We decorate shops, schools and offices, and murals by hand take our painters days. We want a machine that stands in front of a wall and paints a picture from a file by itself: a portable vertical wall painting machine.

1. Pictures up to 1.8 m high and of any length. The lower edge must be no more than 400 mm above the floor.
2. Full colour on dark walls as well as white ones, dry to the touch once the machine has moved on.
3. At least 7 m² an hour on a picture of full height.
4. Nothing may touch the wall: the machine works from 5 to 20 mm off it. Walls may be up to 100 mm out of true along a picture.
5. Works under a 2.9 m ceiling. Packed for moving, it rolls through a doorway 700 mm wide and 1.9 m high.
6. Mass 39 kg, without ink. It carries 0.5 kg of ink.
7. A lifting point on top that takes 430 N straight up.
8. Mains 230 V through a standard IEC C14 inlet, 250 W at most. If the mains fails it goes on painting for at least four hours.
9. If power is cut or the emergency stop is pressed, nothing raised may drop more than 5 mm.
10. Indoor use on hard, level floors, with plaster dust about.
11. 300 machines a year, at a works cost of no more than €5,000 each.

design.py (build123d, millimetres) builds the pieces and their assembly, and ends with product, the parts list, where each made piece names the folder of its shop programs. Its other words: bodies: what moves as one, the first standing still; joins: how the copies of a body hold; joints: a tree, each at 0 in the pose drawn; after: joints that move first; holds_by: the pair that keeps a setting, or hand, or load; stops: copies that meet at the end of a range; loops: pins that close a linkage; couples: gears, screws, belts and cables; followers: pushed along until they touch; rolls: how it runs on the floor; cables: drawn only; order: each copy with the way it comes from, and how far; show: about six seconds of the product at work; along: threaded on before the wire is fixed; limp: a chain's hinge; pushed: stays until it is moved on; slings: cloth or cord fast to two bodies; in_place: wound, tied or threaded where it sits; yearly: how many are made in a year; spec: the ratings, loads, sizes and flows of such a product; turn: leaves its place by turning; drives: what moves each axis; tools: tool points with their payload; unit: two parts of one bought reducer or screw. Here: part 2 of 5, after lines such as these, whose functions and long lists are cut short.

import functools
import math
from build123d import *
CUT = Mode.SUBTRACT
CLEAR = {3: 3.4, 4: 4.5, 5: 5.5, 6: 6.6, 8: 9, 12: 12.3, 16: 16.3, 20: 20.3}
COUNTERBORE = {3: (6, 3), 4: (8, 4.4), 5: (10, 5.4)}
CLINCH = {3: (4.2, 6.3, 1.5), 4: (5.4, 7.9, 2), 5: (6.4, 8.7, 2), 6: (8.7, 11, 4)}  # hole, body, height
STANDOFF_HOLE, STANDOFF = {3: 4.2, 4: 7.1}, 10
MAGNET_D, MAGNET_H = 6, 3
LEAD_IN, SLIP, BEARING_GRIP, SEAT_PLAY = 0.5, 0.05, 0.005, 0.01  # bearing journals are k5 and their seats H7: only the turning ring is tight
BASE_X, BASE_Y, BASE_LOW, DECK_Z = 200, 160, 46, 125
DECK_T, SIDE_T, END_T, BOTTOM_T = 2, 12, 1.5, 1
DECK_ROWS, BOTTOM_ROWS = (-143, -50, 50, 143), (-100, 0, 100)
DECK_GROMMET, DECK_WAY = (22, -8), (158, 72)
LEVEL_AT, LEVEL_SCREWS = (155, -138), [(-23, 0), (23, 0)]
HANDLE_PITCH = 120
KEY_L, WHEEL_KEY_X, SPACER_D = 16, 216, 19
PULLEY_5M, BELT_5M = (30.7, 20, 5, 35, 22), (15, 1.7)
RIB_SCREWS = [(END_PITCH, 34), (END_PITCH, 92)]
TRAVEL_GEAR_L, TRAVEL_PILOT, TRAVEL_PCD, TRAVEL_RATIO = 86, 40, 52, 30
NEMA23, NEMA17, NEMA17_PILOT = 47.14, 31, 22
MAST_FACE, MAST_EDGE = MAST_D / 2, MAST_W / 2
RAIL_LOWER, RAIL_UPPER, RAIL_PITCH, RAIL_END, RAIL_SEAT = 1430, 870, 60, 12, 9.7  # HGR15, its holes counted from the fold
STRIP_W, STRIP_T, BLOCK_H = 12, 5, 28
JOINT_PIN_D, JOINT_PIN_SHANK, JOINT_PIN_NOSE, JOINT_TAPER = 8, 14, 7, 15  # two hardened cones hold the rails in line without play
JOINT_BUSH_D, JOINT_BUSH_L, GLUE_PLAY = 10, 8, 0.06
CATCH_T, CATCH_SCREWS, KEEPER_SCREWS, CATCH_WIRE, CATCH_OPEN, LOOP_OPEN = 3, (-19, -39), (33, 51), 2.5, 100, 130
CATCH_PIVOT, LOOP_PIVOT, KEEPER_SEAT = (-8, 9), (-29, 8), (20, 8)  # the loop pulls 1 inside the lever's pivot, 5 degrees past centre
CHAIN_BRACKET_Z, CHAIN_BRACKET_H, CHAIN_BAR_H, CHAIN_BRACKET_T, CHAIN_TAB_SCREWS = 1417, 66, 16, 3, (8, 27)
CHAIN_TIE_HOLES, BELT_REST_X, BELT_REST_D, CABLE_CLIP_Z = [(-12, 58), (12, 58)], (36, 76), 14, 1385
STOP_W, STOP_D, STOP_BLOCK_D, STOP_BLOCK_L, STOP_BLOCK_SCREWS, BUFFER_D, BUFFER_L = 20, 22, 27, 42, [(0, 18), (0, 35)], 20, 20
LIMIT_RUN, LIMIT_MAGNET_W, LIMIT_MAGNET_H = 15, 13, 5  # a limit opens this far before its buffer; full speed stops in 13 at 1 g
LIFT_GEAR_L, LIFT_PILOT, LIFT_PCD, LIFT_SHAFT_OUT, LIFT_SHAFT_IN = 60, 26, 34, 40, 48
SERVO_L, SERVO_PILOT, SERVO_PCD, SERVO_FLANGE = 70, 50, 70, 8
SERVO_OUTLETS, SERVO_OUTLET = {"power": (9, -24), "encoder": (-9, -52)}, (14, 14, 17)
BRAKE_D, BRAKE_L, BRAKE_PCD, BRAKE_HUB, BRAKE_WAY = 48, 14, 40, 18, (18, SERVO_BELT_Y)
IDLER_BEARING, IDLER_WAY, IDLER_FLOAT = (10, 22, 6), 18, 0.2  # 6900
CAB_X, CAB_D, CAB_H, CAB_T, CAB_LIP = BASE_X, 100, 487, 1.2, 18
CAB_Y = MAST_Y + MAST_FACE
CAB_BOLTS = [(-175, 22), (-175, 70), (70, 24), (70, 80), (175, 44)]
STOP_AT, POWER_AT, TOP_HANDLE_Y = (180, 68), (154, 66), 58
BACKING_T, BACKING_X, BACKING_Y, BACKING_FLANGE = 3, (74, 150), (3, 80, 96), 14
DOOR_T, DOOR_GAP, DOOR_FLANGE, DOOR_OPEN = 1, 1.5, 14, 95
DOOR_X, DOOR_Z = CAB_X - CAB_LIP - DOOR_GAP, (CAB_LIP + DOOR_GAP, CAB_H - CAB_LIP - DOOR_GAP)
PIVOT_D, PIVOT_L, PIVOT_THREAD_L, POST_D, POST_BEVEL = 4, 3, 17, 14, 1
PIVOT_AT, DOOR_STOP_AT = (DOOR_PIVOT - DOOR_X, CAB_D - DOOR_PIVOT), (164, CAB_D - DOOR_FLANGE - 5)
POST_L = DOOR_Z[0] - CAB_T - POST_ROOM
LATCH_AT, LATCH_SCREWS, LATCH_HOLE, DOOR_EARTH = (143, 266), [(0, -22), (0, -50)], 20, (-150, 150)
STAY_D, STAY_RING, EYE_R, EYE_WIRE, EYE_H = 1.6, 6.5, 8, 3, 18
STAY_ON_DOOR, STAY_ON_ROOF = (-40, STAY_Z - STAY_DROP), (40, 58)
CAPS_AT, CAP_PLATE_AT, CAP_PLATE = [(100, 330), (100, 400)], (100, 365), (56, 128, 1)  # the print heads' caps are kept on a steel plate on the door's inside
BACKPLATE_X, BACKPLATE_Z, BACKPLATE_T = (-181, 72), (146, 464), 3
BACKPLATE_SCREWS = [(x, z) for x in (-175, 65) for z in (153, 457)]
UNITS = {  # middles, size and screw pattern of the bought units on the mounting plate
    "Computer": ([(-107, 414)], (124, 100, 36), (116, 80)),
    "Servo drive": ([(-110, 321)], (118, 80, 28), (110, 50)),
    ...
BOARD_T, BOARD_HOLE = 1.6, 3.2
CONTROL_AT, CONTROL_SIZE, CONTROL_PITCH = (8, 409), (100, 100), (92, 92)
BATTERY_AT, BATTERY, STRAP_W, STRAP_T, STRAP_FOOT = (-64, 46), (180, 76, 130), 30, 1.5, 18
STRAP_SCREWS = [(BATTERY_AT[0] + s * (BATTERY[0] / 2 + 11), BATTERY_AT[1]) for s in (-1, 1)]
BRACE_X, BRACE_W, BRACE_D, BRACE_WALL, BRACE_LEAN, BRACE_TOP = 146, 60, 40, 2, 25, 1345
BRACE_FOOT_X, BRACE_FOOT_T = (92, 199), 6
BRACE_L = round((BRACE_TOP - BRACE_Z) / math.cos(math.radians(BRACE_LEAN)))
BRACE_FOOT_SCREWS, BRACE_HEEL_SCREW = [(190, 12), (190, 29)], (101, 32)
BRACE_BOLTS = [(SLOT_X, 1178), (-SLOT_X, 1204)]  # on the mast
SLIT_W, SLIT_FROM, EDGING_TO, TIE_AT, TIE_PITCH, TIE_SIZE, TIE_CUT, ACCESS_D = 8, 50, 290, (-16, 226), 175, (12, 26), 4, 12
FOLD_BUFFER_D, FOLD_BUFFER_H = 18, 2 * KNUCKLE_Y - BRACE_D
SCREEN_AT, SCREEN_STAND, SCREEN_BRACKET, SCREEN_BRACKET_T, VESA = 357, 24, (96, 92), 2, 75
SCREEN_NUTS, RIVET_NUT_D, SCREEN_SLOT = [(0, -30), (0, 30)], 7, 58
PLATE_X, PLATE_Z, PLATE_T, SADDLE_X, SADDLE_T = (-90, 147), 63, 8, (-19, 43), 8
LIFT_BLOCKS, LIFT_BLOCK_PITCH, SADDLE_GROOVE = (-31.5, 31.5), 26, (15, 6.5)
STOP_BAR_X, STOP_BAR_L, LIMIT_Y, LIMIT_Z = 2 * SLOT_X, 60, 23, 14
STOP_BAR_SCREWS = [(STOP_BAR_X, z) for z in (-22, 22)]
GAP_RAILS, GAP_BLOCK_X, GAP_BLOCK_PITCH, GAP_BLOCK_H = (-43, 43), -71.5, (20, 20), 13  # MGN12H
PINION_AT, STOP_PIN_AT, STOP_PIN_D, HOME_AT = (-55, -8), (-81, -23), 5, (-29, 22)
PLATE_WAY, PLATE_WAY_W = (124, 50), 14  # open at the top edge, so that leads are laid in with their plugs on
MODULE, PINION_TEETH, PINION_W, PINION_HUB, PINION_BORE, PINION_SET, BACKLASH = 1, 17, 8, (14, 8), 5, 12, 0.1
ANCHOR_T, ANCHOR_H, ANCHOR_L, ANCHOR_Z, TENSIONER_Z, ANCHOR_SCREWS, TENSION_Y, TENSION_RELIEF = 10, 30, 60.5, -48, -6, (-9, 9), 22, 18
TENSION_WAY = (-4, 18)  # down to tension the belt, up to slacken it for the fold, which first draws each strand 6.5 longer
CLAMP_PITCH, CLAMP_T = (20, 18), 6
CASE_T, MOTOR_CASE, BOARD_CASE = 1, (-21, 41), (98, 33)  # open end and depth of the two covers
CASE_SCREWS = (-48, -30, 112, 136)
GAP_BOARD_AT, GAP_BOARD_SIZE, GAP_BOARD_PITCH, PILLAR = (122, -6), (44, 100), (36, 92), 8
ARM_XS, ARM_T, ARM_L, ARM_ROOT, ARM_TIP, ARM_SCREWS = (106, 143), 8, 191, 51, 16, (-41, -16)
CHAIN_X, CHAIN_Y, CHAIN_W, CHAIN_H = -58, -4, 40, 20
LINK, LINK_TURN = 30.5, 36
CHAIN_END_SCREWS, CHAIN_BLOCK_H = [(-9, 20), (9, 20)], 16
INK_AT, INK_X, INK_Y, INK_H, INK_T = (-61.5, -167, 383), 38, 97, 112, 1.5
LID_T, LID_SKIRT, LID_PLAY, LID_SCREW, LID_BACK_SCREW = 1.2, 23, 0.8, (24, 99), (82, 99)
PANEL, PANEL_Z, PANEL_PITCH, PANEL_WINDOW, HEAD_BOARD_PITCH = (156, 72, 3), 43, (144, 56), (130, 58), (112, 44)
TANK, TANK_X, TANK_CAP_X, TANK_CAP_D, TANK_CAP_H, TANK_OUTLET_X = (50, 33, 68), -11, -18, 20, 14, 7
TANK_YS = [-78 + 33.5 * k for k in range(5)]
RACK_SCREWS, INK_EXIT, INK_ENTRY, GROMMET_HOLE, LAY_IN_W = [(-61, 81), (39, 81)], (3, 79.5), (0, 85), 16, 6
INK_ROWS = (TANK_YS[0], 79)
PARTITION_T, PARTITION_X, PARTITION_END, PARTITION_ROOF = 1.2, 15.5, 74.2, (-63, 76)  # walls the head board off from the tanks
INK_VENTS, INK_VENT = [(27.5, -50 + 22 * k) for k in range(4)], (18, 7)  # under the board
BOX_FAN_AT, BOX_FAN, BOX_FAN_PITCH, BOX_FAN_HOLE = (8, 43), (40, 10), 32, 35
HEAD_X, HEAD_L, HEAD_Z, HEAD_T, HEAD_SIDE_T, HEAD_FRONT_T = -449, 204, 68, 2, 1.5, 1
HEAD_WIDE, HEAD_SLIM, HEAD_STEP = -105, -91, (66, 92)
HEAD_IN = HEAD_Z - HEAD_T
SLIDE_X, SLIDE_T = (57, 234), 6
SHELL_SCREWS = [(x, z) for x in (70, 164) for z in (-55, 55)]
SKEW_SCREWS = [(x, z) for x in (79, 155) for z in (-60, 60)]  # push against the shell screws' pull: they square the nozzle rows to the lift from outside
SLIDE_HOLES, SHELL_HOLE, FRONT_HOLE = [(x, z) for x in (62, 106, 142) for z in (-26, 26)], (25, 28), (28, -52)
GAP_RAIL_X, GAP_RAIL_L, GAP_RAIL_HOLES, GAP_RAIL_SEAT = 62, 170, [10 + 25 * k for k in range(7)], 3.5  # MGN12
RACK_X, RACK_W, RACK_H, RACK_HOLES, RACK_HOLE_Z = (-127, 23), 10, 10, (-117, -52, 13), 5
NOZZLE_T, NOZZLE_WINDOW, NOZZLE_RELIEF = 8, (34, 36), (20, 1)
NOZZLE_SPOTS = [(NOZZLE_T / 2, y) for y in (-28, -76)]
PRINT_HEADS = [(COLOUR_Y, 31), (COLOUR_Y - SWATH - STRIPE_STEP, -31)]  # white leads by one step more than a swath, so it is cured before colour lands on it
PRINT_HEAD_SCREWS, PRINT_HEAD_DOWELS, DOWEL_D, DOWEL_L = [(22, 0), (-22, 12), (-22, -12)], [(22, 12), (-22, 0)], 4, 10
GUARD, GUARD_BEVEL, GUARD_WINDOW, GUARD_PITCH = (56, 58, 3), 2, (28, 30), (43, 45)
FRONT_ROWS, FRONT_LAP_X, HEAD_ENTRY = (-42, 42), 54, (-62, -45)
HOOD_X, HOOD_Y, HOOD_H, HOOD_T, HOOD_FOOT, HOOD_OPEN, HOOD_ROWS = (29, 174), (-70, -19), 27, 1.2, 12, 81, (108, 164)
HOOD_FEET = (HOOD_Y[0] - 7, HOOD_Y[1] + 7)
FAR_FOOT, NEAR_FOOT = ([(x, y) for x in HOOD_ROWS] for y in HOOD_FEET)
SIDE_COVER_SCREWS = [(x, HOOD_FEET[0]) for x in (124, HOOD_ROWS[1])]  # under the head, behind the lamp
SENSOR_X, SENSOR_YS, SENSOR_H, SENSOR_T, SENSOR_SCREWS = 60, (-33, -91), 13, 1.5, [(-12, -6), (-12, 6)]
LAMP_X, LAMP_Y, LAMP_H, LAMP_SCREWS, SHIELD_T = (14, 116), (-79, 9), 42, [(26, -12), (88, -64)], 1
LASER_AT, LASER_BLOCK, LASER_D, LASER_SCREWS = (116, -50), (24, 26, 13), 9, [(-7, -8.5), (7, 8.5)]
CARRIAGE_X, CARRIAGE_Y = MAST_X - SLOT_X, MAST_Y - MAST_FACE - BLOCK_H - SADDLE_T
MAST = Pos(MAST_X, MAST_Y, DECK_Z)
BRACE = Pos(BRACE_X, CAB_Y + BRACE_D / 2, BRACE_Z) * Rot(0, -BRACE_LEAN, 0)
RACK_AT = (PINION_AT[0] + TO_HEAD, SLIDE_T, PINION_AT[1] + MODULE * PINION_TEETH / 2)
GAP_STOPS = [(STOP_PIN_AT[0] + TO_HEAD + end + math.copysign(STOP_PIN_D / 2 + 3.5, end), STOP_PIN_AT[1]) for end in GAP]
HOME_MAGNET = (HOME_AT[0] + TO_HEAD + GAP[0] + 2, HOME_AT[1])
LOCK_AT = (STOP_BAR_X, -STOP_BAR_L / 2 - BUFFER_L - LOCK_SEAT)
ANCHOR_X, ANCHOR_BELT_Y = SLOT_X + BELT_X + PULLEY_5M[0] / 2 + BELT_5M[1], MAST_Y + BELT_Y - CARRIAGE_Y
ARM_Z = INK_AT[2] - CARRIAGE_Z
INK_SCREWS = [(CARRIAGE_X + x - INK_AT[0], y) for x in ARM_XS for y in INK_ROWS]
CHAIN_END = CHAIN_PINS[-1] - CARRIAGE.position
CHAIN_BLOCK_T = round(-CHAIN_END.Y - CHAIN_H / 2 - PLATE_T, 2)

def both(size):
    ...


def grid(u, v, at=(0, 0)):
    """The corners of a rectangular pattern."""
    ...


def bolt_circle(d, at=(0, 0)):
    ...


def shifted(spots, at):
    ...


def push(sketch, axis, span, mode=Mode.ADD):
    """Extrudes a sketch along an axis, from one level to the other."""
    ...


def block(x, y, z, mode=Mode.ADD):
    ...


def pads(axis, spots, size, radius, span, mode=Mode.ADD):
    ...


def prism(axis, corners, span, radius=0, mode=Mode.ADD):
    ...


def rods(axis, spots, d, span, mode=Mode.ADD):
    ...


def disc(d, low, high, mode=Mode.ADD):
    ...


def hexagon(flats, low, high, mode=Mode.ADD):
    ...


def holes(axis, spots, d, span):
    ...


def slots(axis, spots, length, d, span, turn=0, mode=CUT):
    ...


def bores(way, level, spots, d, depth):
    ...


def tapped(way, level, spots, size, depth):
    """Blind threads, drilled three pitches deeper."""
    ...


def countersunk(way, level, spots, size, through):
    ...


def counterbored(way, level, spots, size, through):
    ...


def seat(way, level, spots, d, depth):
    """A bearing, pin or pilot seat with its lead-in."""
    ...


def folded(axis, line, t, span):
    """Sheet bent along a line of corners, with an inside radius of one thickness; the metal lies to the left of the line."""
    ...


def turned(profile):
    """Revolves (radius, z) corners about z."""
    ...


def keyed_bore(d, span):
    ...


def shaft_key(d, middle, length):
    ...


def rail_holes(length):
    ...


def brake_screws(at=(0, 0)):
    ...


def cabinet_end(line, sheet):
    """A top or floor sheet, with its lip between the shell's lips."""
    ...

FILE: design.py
def make_handle_backing():
    (narrow, wide), (back, notch, front) = BACKING_X, BACKING_Y
    with BuildPart() as p:  # spreads the handle's pull over the roof
        folded("X", [(front, -BACKING_FLANGE), (front, 0), (back, 0)], BACKING_T, both(wide))
        for side in (-1, 1):
            block((side * narrow, side * wide), (back, notch), (-BACKING_T, 0), CUT)
        holes("Z", grid(HANDLE_PITCH, 0, (0, TOP_HANDLE_Y)), CLEAR[6], (-BACKING_T, 0))
        holes("Z", [STAY_ON_ROOF], 5, (-BACKING_T, 0))
    return p.part


def make_cabinet_floor():
    sheet = (0, CAB_T)
    with BuildPart() as p:
        cabinet_end([(0, 0), (CAB_D, 0), (CAB_D, CAB_LIP)], sheet)
        holes("Z", CAB_BOLTS, CLEAR[6], sheet)
        slots("Z", grid(2 * CAB_X, 0, (0, DECK_ROWS[2] - CAB_Y)), 2 * SIDE_T, SIDE_T, sheet)  # room for two deck screws
        holes("Z", STRAP_SCREWS, CLEAR[4], sheet)
        holes("Z", shifted(RIB_SCREWS, (0, -CAB_Y)), 12, sheet)
        holes("Z", shifted([DECK_WAY], (0, -CAB_Y)), 24, sheet)
    return p.part


def make_door():
    (low, high), t, inner = DOOR_Z, DOOR_T, CAB_D - DOOR_FLANGE
    with BuildPart() as p:
        folded("X", [(inner, low), (CAB_D, low), (CAB_D, high), (inner, high)], t, both(DOOR_X - 2 * t))
        folded("Z", [(0, CAB_D), (-DOOR_X, CAB_D), (-DOOR_X, inner)], t, (low + 3 * t, high - 3 * t))
        for span in ((low + 3 * t, LATCH_AT[1] - 42), (LATCH_AT[1] + 42, high - 3 * t)):  # the cam swings between these
            folded("Z", [(DOOR_X, inner), (DOOR_X, CAB_D), (0, CAB_D)], t, span)
        holes("Z", [PIVOT_AT], PIVOT_D + 0.3, DOOR_Z)
        bores("+Y", CAB_D, [LATCH_AT], LATCH_HOLE, t)
        bores("+Y", CAB_D, shifted(LATCH_SCREWS, LATCH_AT), CLEAR[3], t)
        bores("+Y", CAB_D, [DOOR_EARTH, STAY_ON_DOOR], 5, t)
    return p.part


def make_cap_plate():
    with BuildPart() as p:  # the caps' magnets don't hold on the aluminium door
        pads("Z", [(0, 0)], CAP_PLATE, 3, (0, CAP_PLATE[2]))
    return p.part


def make_door_post():
    with BuildPart() as p:
        disc(POST_D, 0, POST_L)
        chamfer(p.edges().sort_by(Axis.Z)[0], POST_BEVEL)
        disc(6, 0, POST_L, CUT)
    return p.part


def unit_screws():
    return [spot for middles, _, pitch in UNITS.values() for middle in middles for spot in grid(*pitch, middle)]


def make_mounting_plate():
    sheet = (0, BACKPLATE_T)
    with BuildPart() as p:
        pads("Y", [(sum(BACKPLATE_X) / 2, sum(BACKPLATE_Z) / 2)], [b - a for a, b in (BACKPLATE_X, BACKPLATE_Z)], 3, sheet)
        holes("Y", BACKPLATE_SCREWS, CLEAR[4], sheet)
        holes("Y", unit_screws(), 3, sheet)
        holes("Y", grid(*CONTROL_PITCH, CONTROL_AT), STANDOFF_HOLE[3], sheet)
    return p.part


def make_battery_strap():
    x, y, top = BATTERY[0] / 2, BATTERY[1] / 2, BATTERY[2]
    with BuildPart() as p:
        folded("Y", [(-x - STRAP_FOOT, 0), (-x, 0), (-x, top), (x, top), (x, 0), (x + STRAP_FOOT, 0)], STRAP_T, both(STRAP_W / 2))
        folded("X", [(-y, top - 12), (-y, top), (y, top), (y, top - 12)], STRAP_T, both(STRAP_W / 2))
        holes("Z", shifted(STRAP_SCREWS, [-v for v in BATTERY_AT]), CLEAR[4], (0, STRAP_T))
    return p.part


def bare_board(size, pitch):
    with BuildPart() as p:
        pads("Z", [(0, 0)], size, 2, (0, BOARD_T))
        holes("Z", grid(*pitch), BOARD_HOLE, (0, BOARD_T))
    return p.part


def make_control_board():
    return bare_board(CONTROL_SIZE, CONTROL_PITCH)


def make_gap_board():
    return bare_board(GAP_BOARD_SIZE, GAP_BOARD_PITCH)


def on_brace(spots):
    """Spots on the mast's face, as the brace sees them."""
    places = [(BRACE.inverse() * MAST * Pos(x, 0, z)).position for x, z in spots]
    return [(round(p.X, 2), round(p.Z, 2)) for p in places]


def brace_trim():
    """The corner that would stand beyond the mast."""
    top = BRACE_TOP - DECK_Z
    return on_brace([(-MAST_EDGE - 2, top + 10), (-MAST_EDGE - 40, top + 10), (-MAST_EDGE - 40, top - 70), (-MAST_EDGE - 2, top - 70)])


def brace_windows():
    """The cable slit, and four H cuts whose tongues take the cable ties."""
    across, along = TIE_SIZE
    with BuildSketch() as s:
        with Locations((0, (SLIT_FROM + BRACE_L + 20) / 2)):
            SlotOverall(BRACE_L + 20 - SLIT_FROM, SLIT_W, rotation=90)
        with Locations(*[(TIE_AT[0], TIE_AT[1] + k * TIE_PITCH) for k in range(4)]):
            Rectangle(across, TIE_CUT)
            with Locations(*grid(across, 0)):
                SlotOverall(along, TIE_CUT, rotation=90)
        with Locations(*on_brace(BRACE_BOLTS)):
            Circle(ACCESS_D / 2)
    return s.sketch


def make_brace():
    x, y, rise = BRACE_W / 2, BRACE_D / 2, BRACE_W / 2 * math.tan(math.radians(BRACE_LEAN))
    with BuildPart() as p:
        prism("Y", [(-x, rise), (x, -rise), (x, BRACE_L - rise), (-x, BRACE_L + rise)], both(y))
        block(both(x - BRACE_WALL), both(y - BRACE_WALL), (-x, BRACE_L + x), CUT)
        prism("Y", brace_trim(), both(y), mode=CUT)
        push(brace_windows(), "Y", (y - BRACE_WALL, y), CUT)
        bores("-Y", -y, on_brace(BRACE_BOLTS), CLEAR[6], BRACE_WALL)
        bores("+X", x, shifted(SCREEN_NUTS, (0, SCREEN_AT)), RIVET_NUT_D, BRACE_WALL)
    return p.part


def make_brace_foot():
    with BuildPart() as p:
        pads("Z", [(sum(BRACE_FOOT_X) / 2, BRACE_D / 2 + 2)], (BRACE_FOOT_X[1] - BRACE_FOOT_X[0], BRACE_D + 4), 3, (0, BRACE_FOOT_T))
        holes("Z", BRACE_FOOT_SCREWS, CLEAR[5], (0, BRACE_FOOT_T))
        holes("Z", [BRACE_HEEL_SCREW], 5, (0, BRACE_FOOT_T))
    return p.part


def make_screen_bracket():
    (width, length), t, x = SCREEN_BRACKET, SCREEN_BRACKET_T, BRACE_D / 2 + 6
    with BuildPart() as p:
        folded("Y", [(-width / 2, SCREEN_STAND - t), (-x, SCREEN_STAND - t), (-x, 0), (x, 0), (x, SCREEN_STAND - t), (width / 2, SCREEN_STAND - t)], t, both(length / 2))
        holes("Z", SCREEN_NUTS, CLEAR[5], (0, t))
        bores("+Z", SCREEN_STAND, grid(VESA, VESA), CLEAR[4], t)  # VESA 75
        slots("Z", grid(VESA, 0), SCREEN_SLOT, CLEAR[4], (SCREEN_STAND - t, SCREEN_STAND), 90)
    return p.part


# ---- Carriage and ink box

def lift_block_screws():
    return [spot for z in LIFT_BLOCKS for spot in grid(LIFT_BLOCK_PITCH, LIFT_BLOCK_PITCH, (0, z))]


def gap_block_screws():
    return [spot for z in GAP_RAILS for spot in grid(*GAP_BLOCK_PITCH, (GAP_BLOCK_X, z))]


def anchor_screws(middle):
    return [(ANCHOR_X + ANCHOR_T / 2, middle + z) for z in ANCHOR_SCREWS]


def arm_screws():
    return [(x, ARM_Z + z) for x in ARM_XS for z in ARM_SCREWS]


def plate_way(grown, span, mode):
    """The cable notch in the carriage plate's top edge."""
    width = PLATE_WAY_W + grown
    slots("Y", [(PLATE_WAY[0], PLATE_Z)], 2 * (PLATE_Z - PLATE_WAY[1]) + width, width, span, 90, mode)


def make_carriage_plate():
    plate, (head, depth) = (-PLATE_T, 0), COUNTERBORE[4]
    low, high = (TENSIONER_Z + screw + end for screw, end in zip(ANCHOR_SCREWS, TENSION_WAY))
    tension_slot = [(ANCHOR_X + ANCHOR_T / 2, (low + high) / 2)]
    with BuildPart() as p:
        pads("Y", [(sum(PLATE_X) / 2, 0)], (PLATE_X[1] - PLATE_X[0], 2 * PLATE_Z), 2, plate)
        counterbored("-Y", -PLATE_T, lift_block_screws() + anchor_screws(ANCHOR_Z), 4, PLATE_T)
        counterbored("-Y", -PLATE_T, STOP_BAR_SCREWS, 5, PLATE_T)
        slots("Y", tension_slot, CLEAR[4] + high - low, CLEAR[4], plate, 90)
        slots("Y", tension_slot, head + high - low, head, (-PLATE_T, depth - PLATE_T), 90)
        seat("+Y", 0, [PINION_AT], NEMA17_PILOT, PLATE_T)  # NEMA 17
        counterbored("-Y", -PLATE_T, grid(NEMA17, NEMA17, PINION_AT), 3, PLATE_T)
        counterbored("+Y", 0, gap_block_screws(), 3, PLATE_T)
        holes("Y", [STOP_PIN_AT], STOP_PIN_D, plate)
        holes("Y", [HOME_AT], 6, plate)
        holes("Y", arm_screws(), CLEAR[4], plate)
        holes("Y", shifted(CHAIN_END_SCREWS, (CHAIN_END.X, CHAIN_END.Z)), 4, plate)
        holes("Y", grid(*GAP_BOARD_PITCH, GAP_BOARD_AT), 3, plate)
        holes("Y", [LOCK_AT], 6, plate)
        plate_way(0, plate, CUT)
        for way, z in zip(("-Z", "+Z"), both(PLATE_Z)):
            tapped(way, z, [(x, -PLATE_T / 2) for x in CASE_SCREWS], 3, 6)
    return p.part


def make_saddle():
    with BuildPart() as p:
        pads("Y", [(sum(SADDLE_X) / 2, 0)], (SADDLE_X[1] - SADDLE_X[0], 2 * PLATE_Z), 2, (0, SADDLE_T))
        holes("Y", lift_block_screws(), CLEAR[4], (0, SADDLE_T))
        block(SADDLE_X, (0, SADDLE_GROOVE[1]), both(SADDLE_GROOVE[0] / 2), CUT)  # lets the plugs of gap motor and home sensor through
        holes("Y", STOP_BAR_SCREWS, CLEAR[5], (0, SADDLE_T))
        holes("Y", [LOCK_AT], CLEAR[6], (0, SADDLE_T))
    return p.part


def make_stop_bar():
    across = (STOP_BAR_X - STOP_W / 2, STOP_BAR_X + STOP_W / 2)
    with BuildPart() as p:  # meets the buffers end on and carries both limit sensors
        block(across, (SADDLE_T, SADDLE_T + STOP_D), both(STOP_BAR_L / 2))
        tapped("-Y", SADDLE_T, STOP_BAR_SCREWS, 5, 12)
        holes("X", grid(0, 2 * LIMIT_Z, (LIMIT_Y, 0)), 6, across)
    return p.part


def belt_block():
    block((0, ANCHOR_T), (0, ANCHOR_L), both(ANCHOR_H / 2))
    holes("X", grid(*CLAMP_PITCH, (ANCHOR_BELT_Y, 0)), CLEAR[3], (0, ANCHOR_T))
    tapped("-Y", 0, [(ANCHOR_T / 2, z) for z in ANCHOR_SCREWS], 4, 10)


def make_belt_anchor():
    with BuildPart() as p:
        belt_block()
        holes("Z", [(ANCHOR_T / 2, TENSION_Y)], 4, both(ANCHOR_H / 2))
        bores("-Z", -ANCHOR_H / 2, [(ANCHOR_T / 2, TENSION_Y)], CLEAR[4], TENSION_RELIEF)
    return p.part


def make_belt_tensioner():
    with BuildPart() as p:
        belt_block()
        holes("Z", [(ANCHOR_T / 2, TENSION_Y)], CLEAR[4], both(ANCHOR_H / 2))
    return p.part


def carriage_cover(closed, size, screws):
    """A hood over one end of the carriage plate, screwed to its edges."""
    (mouth, depth), t, z = size, CASE_T, PLATE_Z + CASE_T
    side = math.copysign(1, closed - mouth)
    end = closed + side * t
    with BuildPart() as p:
        folded("X", [(-PLATE_T, -z), (depth, -z), (depth, z), (-PLATE_T, z)], t, (mouth, end - 2 * side * t))
        folded("Z", [(end, -PLATE_T), (end, depth), (mouth, depth)][::int(side)], t, both(z - 3 * t))
        block((closed, end), (-PLATE_T, depth - 3 * t), both(z))
        holes("Z", [(x, -PLATE_T / 2) for x in screws], CLEAR[3], both(z))
    return p.part


def make_gap_motor_cover():
    return carriage_cover(PLATE_X[0], MOTOR_CASE, CASE_SCREWS[:2])


def make_gap_board_cover():
    return carriage_cover(PLATE_X[1], BOARD_CASE, CASE_SCREWS[2:])


def make_box_arm():
    with BuildPart() as p:
        prism("X", [(0, 0), (-ARM_L, 0), (-ARM_L, -ARM_TIP), (-20, -ARM_ROOT), (0, -ARM_ROOT)], both(ARM_T / 2))
        tapped("+Y", 0, [(0, z) for z in ARM_SCREWS], 4, 10)
        tapped("+Z", 0, [(0, INK_AT[1] + y - CARRIAGE_Y + PLATE_T) for y in INK_ROWS], 4, 8)
    return p.part


def make_chain_block():
    with BuildPart() as p:
        pads("Y", [(0, CHAIN_END_SCREWS[0][1])], (30, CHAIN_BLOCK_H), 2, (0, CHAIN_BLOCK_T))
        holes("Y", CHAIN_END_SCREWS, CLEAR[4], (0, CHAIN_BLOCK_T))
    return p.part


def make_ink_box():
    t, back = INK_T, INK_T - INK_X
    with BuildPart() as p:
        folded("Z", [(back, -INK_Y), (INK_X, -INK_Y), (INK_X, INK_Y), (back, INK_Y)], t, (2 * t, INK_H))
        folded("Y", [(back, 0), (INK_X, 0), (INK_X, INK_H)], t, both(INK_Y - 3 * t))
        block((back, INK_X - 3 * t), both(INK_Y), (0, t))
        pads("X", [(0, PANEL_Z)], PANEL_WINDOW, 3, (INK_X - t, INK_X), CUT)
        bores("+X", INK_X, grid(*PANEL_PITCH, (0, PANEL_Z)), CLINCH[3][0], t)
        bores("-Y", -INK_Y, [LID_SCREW], CLINCH[4][0], t)
        bores("-Y", -INK_Y, [INK_EXIT], GROMMET_HOLE, t)
        block([INK_EXIT[0] + x for x in both(LAY_IN_W / 2)], (-INK_Y, t - INK_Y), (INK_EXIT[1], INK_H), CUT)  # the loop is laid in from above
        holes("Z", [INK_ENTRY], GROMMET_HOLE, (0, t))
        holes("Z", INK_SCREWS, CLEAR[4], (0, t))
        slots("Z", INK_VENTS, *INK_VENT, (0, t), 90)
        bores("+Y", INK_Y, [BOX_FAN_AT], BOX_FAN_HOLE, t)
        bores("+Y", INK_Y, grid(BOX_FAN_PITCH, BOX_FAN_PITCH, BOX_FAN_AT), CLINCH[3][0], t)
    return p.part


def make_ink_box_back():
    with BuildPart() as p:
        block((0, INK_T), both(INK_Y), (0, INK_H))
        holes("X", RACK_SCREWS, CLEAR[3], (0, INK_T))
        holes("X", [LID_BACK_SCREW], CLINCH[4][0], (0, INK_T))
    return p.part


def make_ink_box_partition():
    (start, roof), t, x = PARTITION_ROOF, PARTITION_T, PARTITION_X
    with BuildPart() as p:  # makes a tray for the tanks and a roofed air duct for the board
        folded("Z", [(x, INK_T - INK_Y), (x, PARTITION_END), (INK_T - INK_X, PARTITION_END)], t, (INK_T, roof - 3 * t))
        folded("Y", [(x, INK_T), (x, roof), (INK_X - INK_T, roof)], t, (start, PARTITION_END - 3 * t))
    return p.part


def make_ink_box_lid():
    t = LID_T
    back, front, outer, inner, down = -INK_X - t, INK_X + LID_PLAY + t, -INK_Y - t, INK_Y + LID_PLAY + t, (0, -INK_H - 2 * t)
    with BuildPart() as p:  # lies against the two walls that it is screwed to, with play at the others
        folded("Y", [(front, -LID_SKIRT), (front, 0), (back, 0), (back, -LID_SKIRT)], t, (outer + 2 * t, inner - 2 * t))
        folded("X", [(inner, -LID_SKIRT), (inner, 0), (outer, 0), (outer, -LID_SKIRT)], t, (back + 3 * t, front - 3 * t))
        for end in ((outer, outer + t), (inner - t, inner)):
            block((back, front), end, (-LID_SKIRT, -3 * t))
        bores("-Y", outer, shifted([LID_SCREW], down), CLEAR[4], t)
        bores("-X", back, shifted([LID_BACK_SCREW], down), CLEAR[4], t)
    return p.part


def make_ink_box_panel():
    with BuildPart() as p:
        pads("Z", [(0, 0)], PANEL, 3, (0, PANEL[2]))
        holes("Z", grid(*PANEL_PITCH), CLEAR[3], (0, PANEL[2]))
        holes("Z", grid(*HEAD_BOARD_PITCH), STANDOFF_HOLE[3], (0, PANEL[2]))
    return p.part


def make_tank_rack():
    back, z = INK_T - INK_X, INK_T + TANK[2]
    with BuildPart() as p:
        folded("Y", [(back, z + 18), (back, z), (TANK_CAP_X + 14, z)], INK_T, (TANK_YS[0] - 14, TANK_YS[-1] + 14))
        holes("Z", [(TANK_CAP_X, y) for y in TANK_YS], TANK_CAP_D + 0.4, (z, z + INK_T))
        bores("-X", back, RACK_SCREWS, CLINCH[3][0], INK_T)
    return p.part


def make_pinion():
    pitch, pressure = MODULE * PINION_TEETH / 2, math.radians(20)
    base, root, tip = pitch * math.cos(pressure), pitch - 1.25 * MODULE, pitch + MODULE

    def flank(r, side):
        roll = math.acos(min(base / r, 1))
        half = (math.pi * MODULE / 2 - BACKLASH) / (2 * pitch) + math.tan(pressure) - pressure - math.tan(roll) + roll
        return r * math.cos(half), side * r * math.sin(half)

    with BuildPart() as p:
        with BuildSketch(mode=Mode.PRIVATE) as tooth:
            with BuildLine():
                for side in (-1, 1):
                    Spline(*[flank(base + (tip - base) * k / 5, side) for k in range(6)])
                ThreePointArc(flank(tip, -1), (tip, 0), flank(tip, 1))
                Polyline(flank(base, 1), flank(root - 1, 1), flank(root - 1, -1), flank(base, -1))
            make_face()
        with BuildSketch():
            Circle(root)
            with PolarLocations(0, PINION_TEETH):
                add(tooth.sketch)
        extrude(amount=PINION_W, dir=(0, 0, 1))
        disc(PINION_HUB[0], -PINION_HUB[1], 0)
        disc(PINION_BORE, -PINION_HUB[1], PINION_W, CUT)
        holes("X", [(0, -PINION_HUB[1] / 2)], 3, (0, PINION_HUB[0]))
    return p.part


# ---- Head

def make_rack():
    step, slope = math.pi * MODULE, math.tan(math.radians(20))
    mouth, floor = step / 4 + MODULE * slope, step / 4 - 1.25 * MODULE * slope
    with BuildPart() as p:
        block(RACK_X, (0, RACK_W), (-MODULE, RACK_H - MODULE))
        with BuildSketch(Plane.XZ):
            with Locations(*[(k * step, 0) for k in range(round(RACK_X[0] / step), round(RACK_X[1] / step) + 1)]):
                Polygon((-mouth, -MODULE), (mouth, -MODULE), (floor, 1.25 * MODULE), (-floor, 1.25 * MODULE), align=None)
        extrude(amount=-RACK_W, mode=CUT)
        holes("Y", [(x, RACK_HOLE_Z) for x in RACK_HOLES], CLEAR[3], (0, RACK_W))
    return p.part


def gap_rail_screws():
    return [(GAP_RAIL_X + x, z) for x in GAP_RAIL_HOLES for z in GAP_RAILS]


def rack_screws():
    return [(RACK_AT[0] + x, RACK_AT[2] + RACK_HOLE_Z) for x in RACK_HOLES]


def make_slide_plate():
    with BuildPart() as p:
        pads("Y", [(sum(SLIDE_X) / 2, 0)], (SLIDE_X[1] - SLIDE_X[0], 2 * HEAD_Z), 3, (0, SLIDE_T))
        holes("Y", gap_rail_screws() + rack_screws(), 3, (0, SLIDE_T))
        holes("Y", SKEW_SCREWS + GAP_STOPS, 4, (0, SLIDE_T))
        holes("Y", SHELL_SCREWS + SLIDE_HOLES, CLEAR[4], (0, SLIDE_T))
        bores("+Y", SLIDE_T, [HOME_MAGNET], MAGNET_D + 0.1, MAGNET_H)
    return p.part


def make_head_shell():
    t, top, floor = HEAD_T, (HEAD_IN, HEAD_Z), (-HEAD_Z, -HEAD_IN)
    with BuildPart() as p:
        folded("X", [(HEAD_WIDE, -HEAD_Z), (0, -HEAD_Z), (0, HEAD_Z), (HEAD_WIDE, HEAD_Z)], t, (0, HEAD_L))
        prism("Z", [(HEAD_STEP[0], HEAD_WIDE), (HEAD_L, HEAD_WIDE), (HEAD_L, HEAD_SLIM), (HEAD_STEP[1], HEAD_SLIM)], both(HEAD_Z), mode=CUT)
        holes("Y", SHELL_SCREWS, CLINCH[4][0], (-t, 0))
        holes("Y", [SHELL_HOLE], CLEAR[4], (-t, 0))
        holes("Z", NOZZLE_SPOTS + FAR_FOOT, CLEAR[3], top)
        holes("Z", NOZZLE_SPOTS + SIDE_COVER_SCREWS, CLEAR[3], floor)
        holes("Z", NEAR_FOOT + shifted(SENSOR_SCREWS, (SENSOR_X, SENSOR_YS[0])), CLINCH[3][0], top)
        holes("Z", LAMP_SCREWS + shifted(SENSOR_SCREWS, (SENSOR_X, SENSOR_YS[1])), CLINCH[3][0], floor)
    return p.part


def make_head_side_cover():
    t, lap = HEAD_SIDE_T, HEAD_WIDE + HEAD_FRONT_T
    with BuildPart() as p:
        folded("Z", [(FRONT_LAP_X - 7, lap), (HEAD_STEP[0], lap), (HEAD_STEP[1], HEAD_SLIM), (HEAD_L, HEAD_SLIM), (HEAD_L, -HEAD_T - 0.5)], t, both(HEAD_IN - 2 * t))
        tab = HOOD_FEET[0] + 7
        folded("X", [(tab, HEAD_IN), (HEAD_SLIM, HEAD_IN), (HEAD_SLIM, -HEAD_IN), (tab, -HEAD_IN)], t, (HEAD_STEP[1] + 8, HEAD_L - 26))
        bores("+Z", HEAD_IN, FAR_FOOT, CLINCH[3][0], t)
        bores("-Z", -HEAD_IN, SIDE_COVER_SCREWS, CLINCH[3][0], t)
        bores("-Y", lap, [(FRONT_LAP_X, z) for z in FRONT_ROWS], CLINCH[3][0], t)
        bores("+X", HEAD_L, [HEAD_ENTRY], GROMMET_HOLE, t)
        block((HEAD_L - t, HEAD_L), [HEAD_ENTRY[0] + y for y in both(LAY_IN_W / 2)], (-HEAD_IN, HEAD_ENTRY[1]), CUT)  # the loop is laid in from below
    return p.part

def make_head_front_cover():
    with BuildPart() as p:
        pads("Y", [(HEAD_STEP[0] / 2, 0)], (HEAD_STEP[0], 2 * HEAD_IN - 0.6), 1, (0, HEAD_FRONT_T))
        holes("Y", [(x, z) for x in (NOZZLE_T / 2, FRONT_LAP_X) for z in FRONT_ROWS], CLEAR[3], (0, HEAD_FRONT_T))
        holes("Y", [FRONT_HOLE], CLEAR[6], (0, HEAD_FRONT_T))
    return p.part


def print_head_screws():
    return [spot for at in PRINT_HEADS for spot in shifted(PRINT_HEAD_SCREWS, at)]


def print_head_dowels():
    return [spot for at in PRINT_HEADS for spot in shifted(PRINT_HEAD_DOWELS, at)]


def guard_screws():
    return [spot for at in PRINT_HEADS for spot in grid(*GUARD_PITCH, at)]


def make_nozzle_plate():
    near, far = -HEAD_T, HEAD_WIDE + HEAD_FRONT_T
    with BuildPart() as p:
        with BuildSketch(Plane.YZ) as s:  # relieved beside the shell's folds, so that its flanges can spring
            upper = [(near, HEAD_IN - NOZZLE_RELIEF[1]), (near - NOZZLE_RELIEF[0], HEAD_IN), (far, HEAD_IN)]
            Polygon(*upper, *[(y, -z) for y, z in upper[::-1]], align=None)
            corners = s.vertices().group_by(Axis.X)
            fillet(corners[0] + corners[-1], 3)
        extrude(amount=NOZZLE_T)
        pads("X", PRINT_HEADS, NOZZLE_WINDOW, 3.5, (0, NOZZLE_T), CUT)
        holes("X", print_head_screws() + guard_screws(), 3, (0, NOZZLE_T))
        seat("+X", NOZZLE_T, print_head_dowels(), DOWEL_D, NOZZLE_T)
        for way, z in zip(("-Z", "+Z"), both(HEAD_IN)):
            tapped(way, z, NOZZLE_SPOTS, 3, 7)
        tapped("-Y", far, [(NOZZLE_T / 2, z) for z in FRONT_ROWS], 3, 7)
    return p.part


def make_nozzle_guard():
    with BuildPart() as p:
        pads("Z", [(0, 0)], GUARD, 3, (0, GUARD[2]))
        chamfer(p.edges().group_by(Axis.Z)[-1], GUARD_BEVEL)
        pads("Z", [(0, 0)], GUARD_WINDOW, 2.5, (0, GUARD[2]), CUT)
        countersunk("+Z", GUARD[2], grid(*GUARD_PITCH), 3, GUARD[2])
    return p.part


def make_sensor_hood():
    (far, near), t = HOOD_Y, HOOD_T
    line = [(near + HOOD_FOOT, t), (near, t), (near, HOOD_H), (far, HOOD_H), (far, t), (far - HOOD_FOOT, t)]
    with BuildPart() as p:
        folded("X", line, t, (HOOD_OPEN, HOOD_X[1]))
        folded("X", [(near - 2 * t, HOOD_H)] + line[3:], t, (HOOD_X[0], HOOD_OPEN))
        holes("Z", FAR_FOOT + NEAR_FOOT, CLEAR[3], (0, t))
        bores("+Z", HOOD_H, shifted(LASER_SCREWS, LASER_AT), CLINCH[3][0], t)
    return p.part


def make_sensor_bracket():
    with BuildPart() as p:
        folded("Y", [(-18, 0), (0, 0), (0, 24)], SENSOR_T, both(11))
        holes("X", [(0, SENSOR_H)], CLEAR[12], (-SENSOR_T, 0))  # M12 x 1 sensor
        holes("Z", SENSOR_SCREWS, CLEAR[3], (0, SENSOR_T))
    return p.part


def make_lamp_shield():
    with BuildPart() as p:  # keeps the lamp's light off the nozzles
        prism("Z", [(-GUARD[2], -86), (LAMP_X[0] + 2, -86), (LAMP_X[0] + 14, LAMP_Y[0]), (LAMP_X[1], LAMP_Y[0]), (LAMP_X[1], LAMP_Y[1]),
                    (-GUARD[2], LAMP_Y[1])], (-SHIELD_T, 0), 2)
        holes("Z", LAMP_SCREWS + NOZZLE_SPOTS, CLEAR[3], (-SHIELD_T, 0))
    return p.part


def make_laser_block():
    length, width, height = LASER_BLOCK
    with BuildPart() as p:
        pads("Z", [(0, 0)], LASER_BLOCK, 1, (0, height))
        holes("X", [(0, height / 2)], LASER_D, both(length))
        holes("Z", LASER_SCREWS, CLEAR[3], (0, height))
        holes("Y", [(0, height / 2)], 3, (0, width))
    return p.part


# ---- Bought drive parts: axis z, mounting face at z = 0, shaft toward +z

def ring(bearing, outer):
    bore, d, width = bearing
    race = bore + 0.32 * (d - bore)
    with BuildPart() as p:
        disc(d if outer else race, 0, width)
        disc(race + 0.1 if outer else bore, 0, width, CUT)
        rims = p.edges().filter_by(GeomType.CIRCLE).group_by(SortBy.RADIUS)
        chamfer(rims[-1 if outer else 0], 0.3)
    return p.part


def make_key():
    with BuildPart() as p:
        slots("Y", [(0, 0)], KEY_L, 5, (-3, 2), 90, Mode.ADD)
    return p.part


def pulley(kind, bore, flanged=True):
    d, teeth, pitch, flange, width = kind
    with BuildPart() as p:
        with BuildSketch():
            Circle(d / 2)
            with PolarLocations(d / 2 - 0.1 * pitch, teeth):
                Circle(0.3 * pitch, mode=CUT)
        extrude(amount=width / 2 - 2, both=True)
        for side in (-1, 1):
            if flanged:
                disc(flange, side * (width / 2 - 2), side * (width / 2 - 1))
            disc(d - 5, side * (width / 2 - 2), side * width / 2)
        keyed_bore(bore, both(width / 2))
        holes("X", [(0, 0)], 4, (0, d))
    return p.part


def belt(kind, section, centres):
    with BuildPart() as p:
        with BuildSketch():
            with Locations((centres / 2, 0)):
                SlotCenterToCenter(centres, kind[0] + 2 * section[1])
                SlotCenterToCenter(centres, kind[0], mode=CUT)
        extrude(amount=section[0] / 2, both=True)
    return p.part


def motor_case(size, length, pilot, shaft, drum):
    block(both(size / 2), both(size / 2), (-length, 0))
    disc(pilot - SLIP, 0, 2)
    disc(shaft + 0.1, 3 - length, 2, CUT)
    disc(drum + 0.4, 7.9 - length, -7.9, CUT)


def motor_rotor(length, shaft, reach, drum):
    disc(shaft, 4 - length, reach)
    disc(drum, 8 - length, -8)


def make_travel_motor():
    with BuildPart() as p:
        motor_case(57, 56, 38.1, 8, 28)
        pads("Z", grid(57, 57), (19, 19), 4, (-56, -5), CUT)
        holes("Z", grid(NEMA23, NEMA23), 5, (-5, 0))
    return p.part


def make_travel_rotor():
    with BuildPart() as p:
        motor_rotor(56, 8, 21, 28)
        block((3.5, 4), both(4), (3, 21), CUT)
    return p.part


def make_travel_gearbox():
    back = -TRAVEL_GEAR_L
    with BuildPart() as p:
        disc(60, back, 0)
        disc(TRAVEL_PILOT, 0, 3)
        pads("Z", [(0, 0)], (60, 60), 4, (back, back + 24))
        disc(14.1, back, 3, CUT)
        disc(44.4, -60.1, -15.9, CUT)
        disc(18.1, back, -60, CUT)
        disc(38.1, back, back + 3, CUT)
        bores("+Z", 0, bolt_circle(TRAVEL_PCD), 5, 10)
        bores("-Z", back, grid(NEMA23, NEMA23), 4, 10)
    return p.part


def make_travel_gear_output():
    with BuildPart() as p:
        disc(14, -16, 36)
        disc(44, -45, -16)  # planet carriers
        shaft_key(14, 25, 18)
    return p.part


def make_travel_gear_input():
    with BuildPart() as p:
        disc(18, 4 - TRAVEL_GEAR_L, -60)  # hub for a shaft with a flat
        disc(24, -60, -45.1)  # sun
        disc(8, -TRAVEL_GEAR_L, 22 - TRAVEL_GEAR_L, CUT)
        block((3.5, 5), both(4), (4 - TRAVEL_GEAR_L, -60))
    return p.part


def make_lift_servo():
    height, width, length = SERVO_OUTLET
    with BuildPart() as p:
        motor_case(60, SERVO_L, SERVO_PILOT, 14, 30)
        pads("Z", grid(60, 60), (21, 21), 5, (-SERVO_L, -SERVO_FLANGE), CUT)
        holes("Z", bolt_circle(SERVO_PCD), 5, (-SERVO_FLANGE, 0))
        with BuildSketch(Plane.XY.offset(-48)):  # seam between windings and encoder
            Rectangle(62, 62)
            Rectangle(58, 58, mode=CUT)
        extrude(amount=1, mode=CUT)
        for y, z in SERVO_OUTLETS.values():
            block((-30 - height, -30), (y - width / 2, y + width / 2), (z - length, z))
    return p.part


def make_lift_rotor():
    with BuildPart() as p:
        motor_rotor(SERVO_L, 14, 30, 30)
        shaft_key(14, 19, 14)
    return p.part


def make_lift_gearbox():
    with BuildPart() as p:
        disc(40, -LIFT_GEAR_L, 0)
        disc(LIFT_PILOT - SLIP, -LIFT_GEAR_L - 8, 3)
        disc(10.1, -LIFT_GEAR_L - 8, 3, CUT)
        disc(30.4, -46.1, -17.9, CUT)
        bores("+Z", 0, bolt_circle(LIFT_PCD), 4, 10)
    return p.part


def make_lift_gear_output():
    with BuildPart() as p:
        disc(IDLER_BEARING[0] + BEARING_GRIP, -18, LIFT_SHAFT_OUT)
        disc(30, -34, -18)  # planet carrier
        shaft_key(10, 22, 18)
    return p.part


def make_lift_gear_input():
    with BuildPart() as p:
        disc(10, -LIFT_GEAR_L - LIFT_SHAFT_IN, -46)
        disc(16, -46, -34.1)  # sun
        shaft_key(10, -LIFT_GEAR_L - 30, 32)
    return p.part


def make_lift_brake():
    with BuildPart() as p:
        disc(BRAKE_D, -BRAKE_L, 0)
        disc(BRAKE_HUB + 1, -BRAKE_L, 0, CUT)
        disc(35, -4.1, -1.9, CUT)
        holes("Z", brake_screws(), CLEAR[3], (-BRAKE_L, 0))
    return p.part


def make_lift_brake_disc():
    with BuildPart() as p:
        disc(BRAKE_HUB, -6, 8)
        disc(34, -4, -2)
        keyed_bore(10, (-6, 8))
        holes("Y", [(0, 4)], 4, (-BRAKE_HUB, 0))
    return p.part


def make_gap_motor():
    with BuildPart() as p:
        motor_case(42, 38, NEMA17_PILOT, PINION_BORE, 22)
        chamfer(p.edges().filter_by(Axis.Z).group_by(SortBy.LENGTH)[-1], 4)
        bores("+Z", 0, grid(NEMA17, NEMA17), 3, 4.5)
    return p.part


def make_gap_rotor():
    with BuildPart() as p:
        motor_rotor(38, PINION_BORE - 0.01, 20, 22)
        block((2, 3), both(3), (4, 20), CUT)
    return p.part


def lift_rail(length):
    with BuildPart() as p:
        block(both(7.5), (-15, 0), (0, length))
        for side in (-1, 1):
            prism("Z", [(side * 7.5, -11), (side * 5.5, -9), (side * 5.5, -7), (side * 7.5, -5)], (0, length), mode=CUT)
        chamfer(p.edges().group_by(Axis.Z)[0], 0.2)  # stoned where the balls cross the fold
        holes("Y", rail_holes(length), CLEAR[4], (-15, 0))
        holes("Y", rail_holes(length), 7.5, (-15, -RAIL_SEAT))
    return p.part


def make_lift_block():
    half = [(7.55, -15.05), (7.55, -10.98), (5.55, -8.98), (5.55, -7.02), (7.55, -5.02), (7.55, 0)]
    with BuildPart() as p:
        block(both(17), (-BLOCK_H, -4.3), both(19.7))
        block(both(16.5), (0.5 - BLOCK_H, -4.3), both(30.7))  # end caps and wipers
        prism("Z", half + [(-x, y) for x, y in half[::-1]], both(31), mode=CUT)
        bores("-Y", -BLOCK_H, grid(LIFT_BLOCK_PITCH, LIFT_BLOCK_PITCH), 4, 5.5)
    return p.part


def make_gap_rail():
    with BuildPart() as p:
        block((0, GAP_RAIL_L), (0, 8), both(6))
        holes("X", grid(0, 12, (5.5, 0)), 2.4, (0, GAP_RAIL_L))
        holes("Y", [(x, 0) for x in GAP_RAIL_HOLES], 3.5, (0, 8))
        holes("Y", [(x, 0) for x in GAP_RAIL_HOLES], 6, (GAP_RAIL_SEAT, 8))
    return p.part


def make_gap_block():
    with BuildPart() as p:
        block(both(16.2), (3, GAP_BLOCK_H), both(13.5))
        block(both(22.7), (3, GAP_BLOCK_H - 0.4), both(13))  # end caps and wipers
        block(both(23), (0, 8.05), both(6.05), CUT)
        rods("X", grid(0, 12, (5.5, 0)), 2.39, both(22.7))  # ball rows
        bores("+Y", GAP_BLOCK_H, grid(*GAP_BLOCK_PITCH), 3, 3.5)
    return p.part


def make_belt_clamp():
    with BuildPart() as p:
        block((-CLAMP_T, 0), both(13.5), both(ANCHOR_H / 2))
        for side in (-1, 1):  # lands beside the belt
            block((0, BELT_5M[1]), (8 * side, 13.5 * side), both(ANCHOR_H / 2))
        holes("Y", [(-0.5, 5 * k - 12.5) for k in range(6)], 3, both(8))
        holes("X", grid(*CLAMP_PITCH), 3, (-CLAMP_T, BELT_5M[1]))
    return p.part


def chain_cheeks(outer, pin, end):
    """Two side plates from a pin to a square end: the outer pair has the holes, the inner pair the pins."""
    x = CHAIN_W / 2
    for side in (-1, 1):
        span = (side * (x - 2.4), side * x) if outer else (side * (x - 5), side * (x - 2.6))
        block(span, both(CHAIN_H / 2), (pin, end))
        rods("X", [(0, pin)], CHAIN_H, span)
        rods("X", [(0, pin)], 5.2 if outer else 5, (span[0], side * x), CUT if outer else Mode.ADD)


def make_chain_link():
    x, y = CHAIN_W / 2, CHAIN_H / 2
    with BuildPart() as p:
        chain_cheeks(True, 0, y + 0.4 - LINK)
        chain_cheeks(False, -LINK, -y - 0.4)
        for side in (-1, 1):
            block((side * (x - 5), side * x), both(y), (y + 0.4 - LINK, -y - 0.4))
        block(both(x - 5.2), (y - 2, y), (1 - LINK, -1))  # closed back
        block(both(x - 5.2), (-y, 2 - y), (7 - LINK, -7))  # cross bar
        for span in ((y - 2, y), (-y, 2 - y)):
            block(both(x), span, (y + 0.4 - LINK, -y - 0.4))
    return p.part


def chain_end(outer, back):
    x, y = CHAIN_W / 2, CHAIN_H / 2
    with BuildPart() as p:
        chain_cheeks(outer, 0, 28)
        block(both(x), (y - 3, back), (12, 28))
        holes("Y", CHAIN_END_SCREWS, CLEAR[4], (0, back))
    return p.part


# ---- Bought fittings and electrics

def make_handle():
    x = HANDLE_PITCH / 2
    with BuildPart() as p:
        with BuildSketch(Plane.XZ) as s:
            Polygon((x + 11, 0), (x + 9, 42), (-x - 9, 42), (-x - 11, 0), (10 - x, 0), (12 - x, 28), (x - 12, 28), (x - 10, 0), align=None)
            fillet(s.vertices().group_by(Axis.Y)[-1], 18)
            fillet(s.vertices().filter_by(lambda v: abs(v.Y - 28) < 0.01), 9)
        extrude(amount=11, both=True)
        fillet([e for side in (0, -1) for e in p.edges().group_by(Axis.Y)[side] if e.center().Z > 1], 4)
        bores("-Z", 0, grid(HANDLE_PITCH, 0), 6, 14)
    return p.part


def make_spirit_level():
    with BuildPart() as p:
        pads("Z", [(0, 0)], (56, 14), 3, (0, 4))
        block(both(18), both(7), (4, 14))
        block(both(11), both(7), (8, 14), CUT)
        rods("X", [(0, 9)], 8, both(11))
        holes("Z", LEVEL_SCREWS, CLEAR[3], (0, 4))
    return p.part


def grommet(t, bore=13):
    with BuildPart() as p:
        disc(20, 0, 1.5)
        disc(GROMMET_HOLE, -t, 0)
        disc(19, -t - 1.2, -t)
        disc(13, -t - 1.2 if bore else 0.5, 1.5, CUT)
    return p.part


def make_slit_edging():
    inside, outside, length = BRACE_D / 2 - BRACE_WALL, BRACE_D / 2, 2 * (EDGING_TO - SLIT_FROM)
    with BuildPart() as p:
        for grown, span in ((3, (inside - 1, inside)), (0, (inside, outside)), (3, (outside, outside + 1))):
            slots("Y", [(0, EDGING_TO)], length + grown, SLIT_W + grown, span, 90, Mode.ADD)
        slots("Y", [(0, EDGING_TO)], length - 2, SLIT_W - 2, (0, BRACE_D), 90)
        block(both(SLIT_W), (0, BRACE_D), (EDGING_TO, BRACE_L), CUT)
    return p.part


def make_notch_edging():
    with BuildPart() as p:
        for grown, span in ((3, (-PLATE_T - 1, -PLATE_T)), (0, (-PLATE_T, 0)), (3, (0, 1))):
            plate_way(grown, span, Mode.ADD)
        plate_way(-2, both(2 * PLATE_T), CUT)
        block(PLATE_X, both(2 * PLATE_T), (PLATE_Z, 2 * PLATE_Z), CUT)
    return p.part


def make_belt_rest():
    with BuildPart() as p:  # the slack belt lies over it when the mast is folded
        rods("X", [(MAST_FACE + 4, CHAIN_BAR_H - 3)], BELT_REST_D, BELT_REST_X)
        block(BELT_REST_X, (MAST_FACE, MAST_FACE + CHAIN_BRACKET_T), (0, CHAIN_BAR_H), CUT)
    return p.part


def make_cable_clip():
    with BuildPart() as p:
        pads("Z", [(0, 10)], (13, 20), 1, both(14))
        slots("Z", [(0, 11)], 13, 7, both(14), 90)
        block(both(1.5), (11, 20), both(14), CUT)
    return p.part


def make_fold_buffer():
    with BuildPart() as p:
        disc(FOLD_BUFFER_D, 0, FOLD_BUFFER_H)
        fillet(p.edges().sort_by(Axis.Z)[-1], 1)
        disc(ACCESS_D, -BRACE_WALL, 0)
        disc(ACCESS_D + 2, -BRACE_WALL - 1.2, -BRACE_WALL)
    return p.part


def make_buffer():
    with BuildPart() as p:
        disc(BUFFER_D, 0, BUFFER_L)
        disc(6, -8, 0)
    return p.part


def make_limit_magnet():
    with BuildPart() as p:  # long enough to keep its sensor open until the buffer is squeezed
        block(both(LIMIT_MAGNET_W / 2), both(LIMIT_RUN), (0, LIMIT_MAGNET_H))
        countersunk("+Z", LIMIT_MAGNET_H, [(0, 0)], 5, LIMIT_MAGNET_H)
    return p.part


def joint_cone(z):
    return (JOINT_PIN_D - GLUE_PLAY) / 2 - z * math.tan(math.radians(JOINT_TAPER)), z


def make_joint_pin():
    r, _ = joint_cone(0)
    with BuildPart() as p:
        turned([(0, -JOINT_PIN_SHANK), (r - 0.3, -JOINT_PIN_SHANK), (r, 0.3 - JOINT_PIN_SHANK), joint_cone(0), joint_cone(JOINT_PIN_NOSE), (0, JOINT_PIN_NOSE)])
    return p.part


def make_joint_bush():
    r = (JOINT_BUSH_D - GLUE_PLAY) / 2
    with BuildPart() as p:
        turned([joint_cone(0), (r, 0), (r, JOINT_BUSH_L - 0.3), (r - 0.3, JOINT_BUSH_L), joint_cone(JOINT_BUSH_L)])
    return p.part


def make_stop_pin():
    with BuildPart() as p:
        add(plain_round(STOP_PIN_D, 20))
        disc(STOP_PIN_D - 2, 0, 20, CUT)
        block(both(0.2), (0, STOP_PIN_D), (0, 20), CUT)
    return p.part


def magnetic_sensor():
    with BuildPart() as p:
        disc(6, -18, 14)
        hexagon(10, 0, 3)
    return p.part


def make_mast_latch():
    with BuildPart() as p:
        block(both(8), (-50, -3), (0, CATCH_T))
        block(both(4.5), [CATCH_PIVOT[0] + y for y in both(4)], (0, CATCH_PIVOT[1]))
        rods("X", [CATCH_PIVOT], 8, both(4.5))
        rods("X", [CATCH_PIVOT], 4, both(6))
        countersunk("+Z", CATCH_T, [(0, y) for y in CATCH_SCREWS], 4, CATCH_T)
    return p.part


def make_mast_latch_lever():
    with BuildPart() as p:
        prism("X", [(-4, 5), (-4, 13), (-34, 13), (-50, 10), (-50, 5)], both(6), 2)
        block(both(4.6), (-45, 0), (0, 14), CUT)
        block(both(6), (-50, -45), (CATCH_T, 9))  # the stop past centre
        block(both(5), (-62, -50), (6, 8))
        holes("X", [CATCH_PIVOT, LOOP_PIVOT], 4.1, both(6))
    return p.part


def make_mast_latch_grip():
    with BuildPart() as p:
        pads("X", [(-57, 7)], (14, 6), 2, both(7))
        block(both(5), (-62, -50), (6, 8), CUT)
    return p.part


def make_mast_latch_loop():
    (start, z), end = LOOP_PIVOT, KEEPER_SEAT[0]
    with BuildPart() as p:  # a U bolt in a swivel; its two nuts set the pull
        with BuildLine(Plane.XY.offset(z)) as wire:
            FilletPolyline((-7.5, start - 8), (-7.5, end), (7.5, end), (7.5, start - 8), radius=3)
        with BuildSketch(Plane((-7.5, start - 8, z), z_dir=(0, 1, 0))):
            Circle(CATCH_WIRE / 2)
        sweep(path=wire.line)
        rods("X", [LOOP_PIVOT], 4, both(9))
        pads("Y", grid(15.2, 0, (0, z)), (3, 4.5), 0.5, (start - 5, start - 1.5))
    return p.part


def make_mast_latch_keeper():
    y, z = KEEPER_SEAT
    with BuildPart() as p:
        block(both(8), (8, KEEPER_SCREWS[1] + 7), (0, CATCH_T))
        prism("X", [(y - 10, CATCH_T), (y + 7, CATCH_T), (y + 1, z - CATCH_WIRE / 2), (y + 1, z + 3), (y - 5, z + 3)], both(4))
        slots("X", [(y + 2, z)], CATCH_WIRE + 4 + SLIP, CATCH_WIRE + 0.5, both(4))  # the hook
        countersunk("+Z", CATCH_T, [(0, y) for y in KEEPER_SCREWS], 4, CATCH_T)
    return p.part


def make_door_latch():
    with BuildPart() as p:
        slots("Y", [(0, -26)], 88, 32, (0, 6), 90, Mode.ADD)
        chamfer(p.edges().group_by(Axis.Y)[-1], 2)
        rods("Y", [(0, 0)], LATCH_HOLE - 0.4, (-6, 0))
        holes("Y", [(0, 0)], 12.1, both(6))
        bores("-Y", 0, LATCH_SCREWS, 3, 5.5)
    return p.part


def make_door_latch_handle():
    with BuildPart() as p:
        slots("Y", [(0, -25)], 68, 18, (6.05, 9), 90, Mode.ADD)
        holes("Y", [(0, -47)], 11, (8, 9))  # lock barrel
        rods("Y", [(0, 0)], 12, (-6.05, 7))
        block(both(4), (-8.8, -6), both(4))
        bores("-Y", -8.8, [(0, 0)], 4, 10)
    return p.part


def make_door_latch_cam():
    reach = CAB_X - CAB_LIP - LATCH_AT[0]
    with BuildPart() as p:
        block((-8, reach + 8), (-9, -6.05), both(7))
        prism("X", [(-9, -7), (-2 - CAB_T, -7), (-CAB_T, -2.5), (-CAB_T, 2.5), (-2 - CAB_T, 7), (-9, 7)], (reach + 1, reach + 8))  # its ramps draw the door in
        block(both(4.02), (-9, -6), both(4.02), CUT)
    return p.part


def make_pivot_screw():
    with BuildPart() as p:
        disc(6, -PIVOT_THREAD_L, 0)
        disc(PIVOT_D, 0, PIVOT_L)
        chamfer(p.edges().sort_by(Axis.Z)[-1], LEAD_IN)
        hexagon(3, -PIVOT_THREAD_L, 3.5 - PIVOT_THREAD_L, CUT)
    return p.part


def make_eye_nut():
    with BuildPart() as p:
        disc(10, 0, EYE_H - EYE_R + 1)
        with Locations((0, 0, EYE_H)):
            Torus(EYE_R, EYE_WIRE / 2, rotation=(90, 0, 0))
        disc(5, 0, 9.6, CUT)
    return p.part


def make_door_stay():
    """A cord with a loop tied in each end. It lies in a bight behind the shut door, and is taut before the door meets the cabinet's lip."""
    eye, fixed, pivot = Vector(STAY_ON_DOOR[0], CAB_D - DOOR_T - EYE_H), Vector(STAY_ON_ROOF), Vector(PIVOT_AT)
    taut = (pivot + (eye - pivot).rotate(Axis.Z, DOOR_OPEN) - fixed).length - 2 * (STAY_RING + 4)
    a, b = eye - (0, STAY_RING), fixed - (STAY_RING, 0)
    radius = (a.Y - b.Y) / 2
    bight = (a.X + b.X + math.pi * radius - taut) / 2
    with BuildPart() as p:
        with BuildLine() as rope:
            Line(a - (STAY_RING, 0), (bight, a.Y))
            ThreePointArc((bight, a.Y), (bight - radius, b.Y + radius), (bight, b.Y))
            Line((bight, b.Y), b - (STAY_RING, 0))
        with BuildSketch(Plane(a - (STAY_RING, 0), z_dir=(1, 0, 0))):
            Circle(STAY_D / 2 - 0.1)
        sweep(path=rope.line)
        with Locations(a, b):
            Torus(STAY_RING, STAY_D / 2)
    return p.part
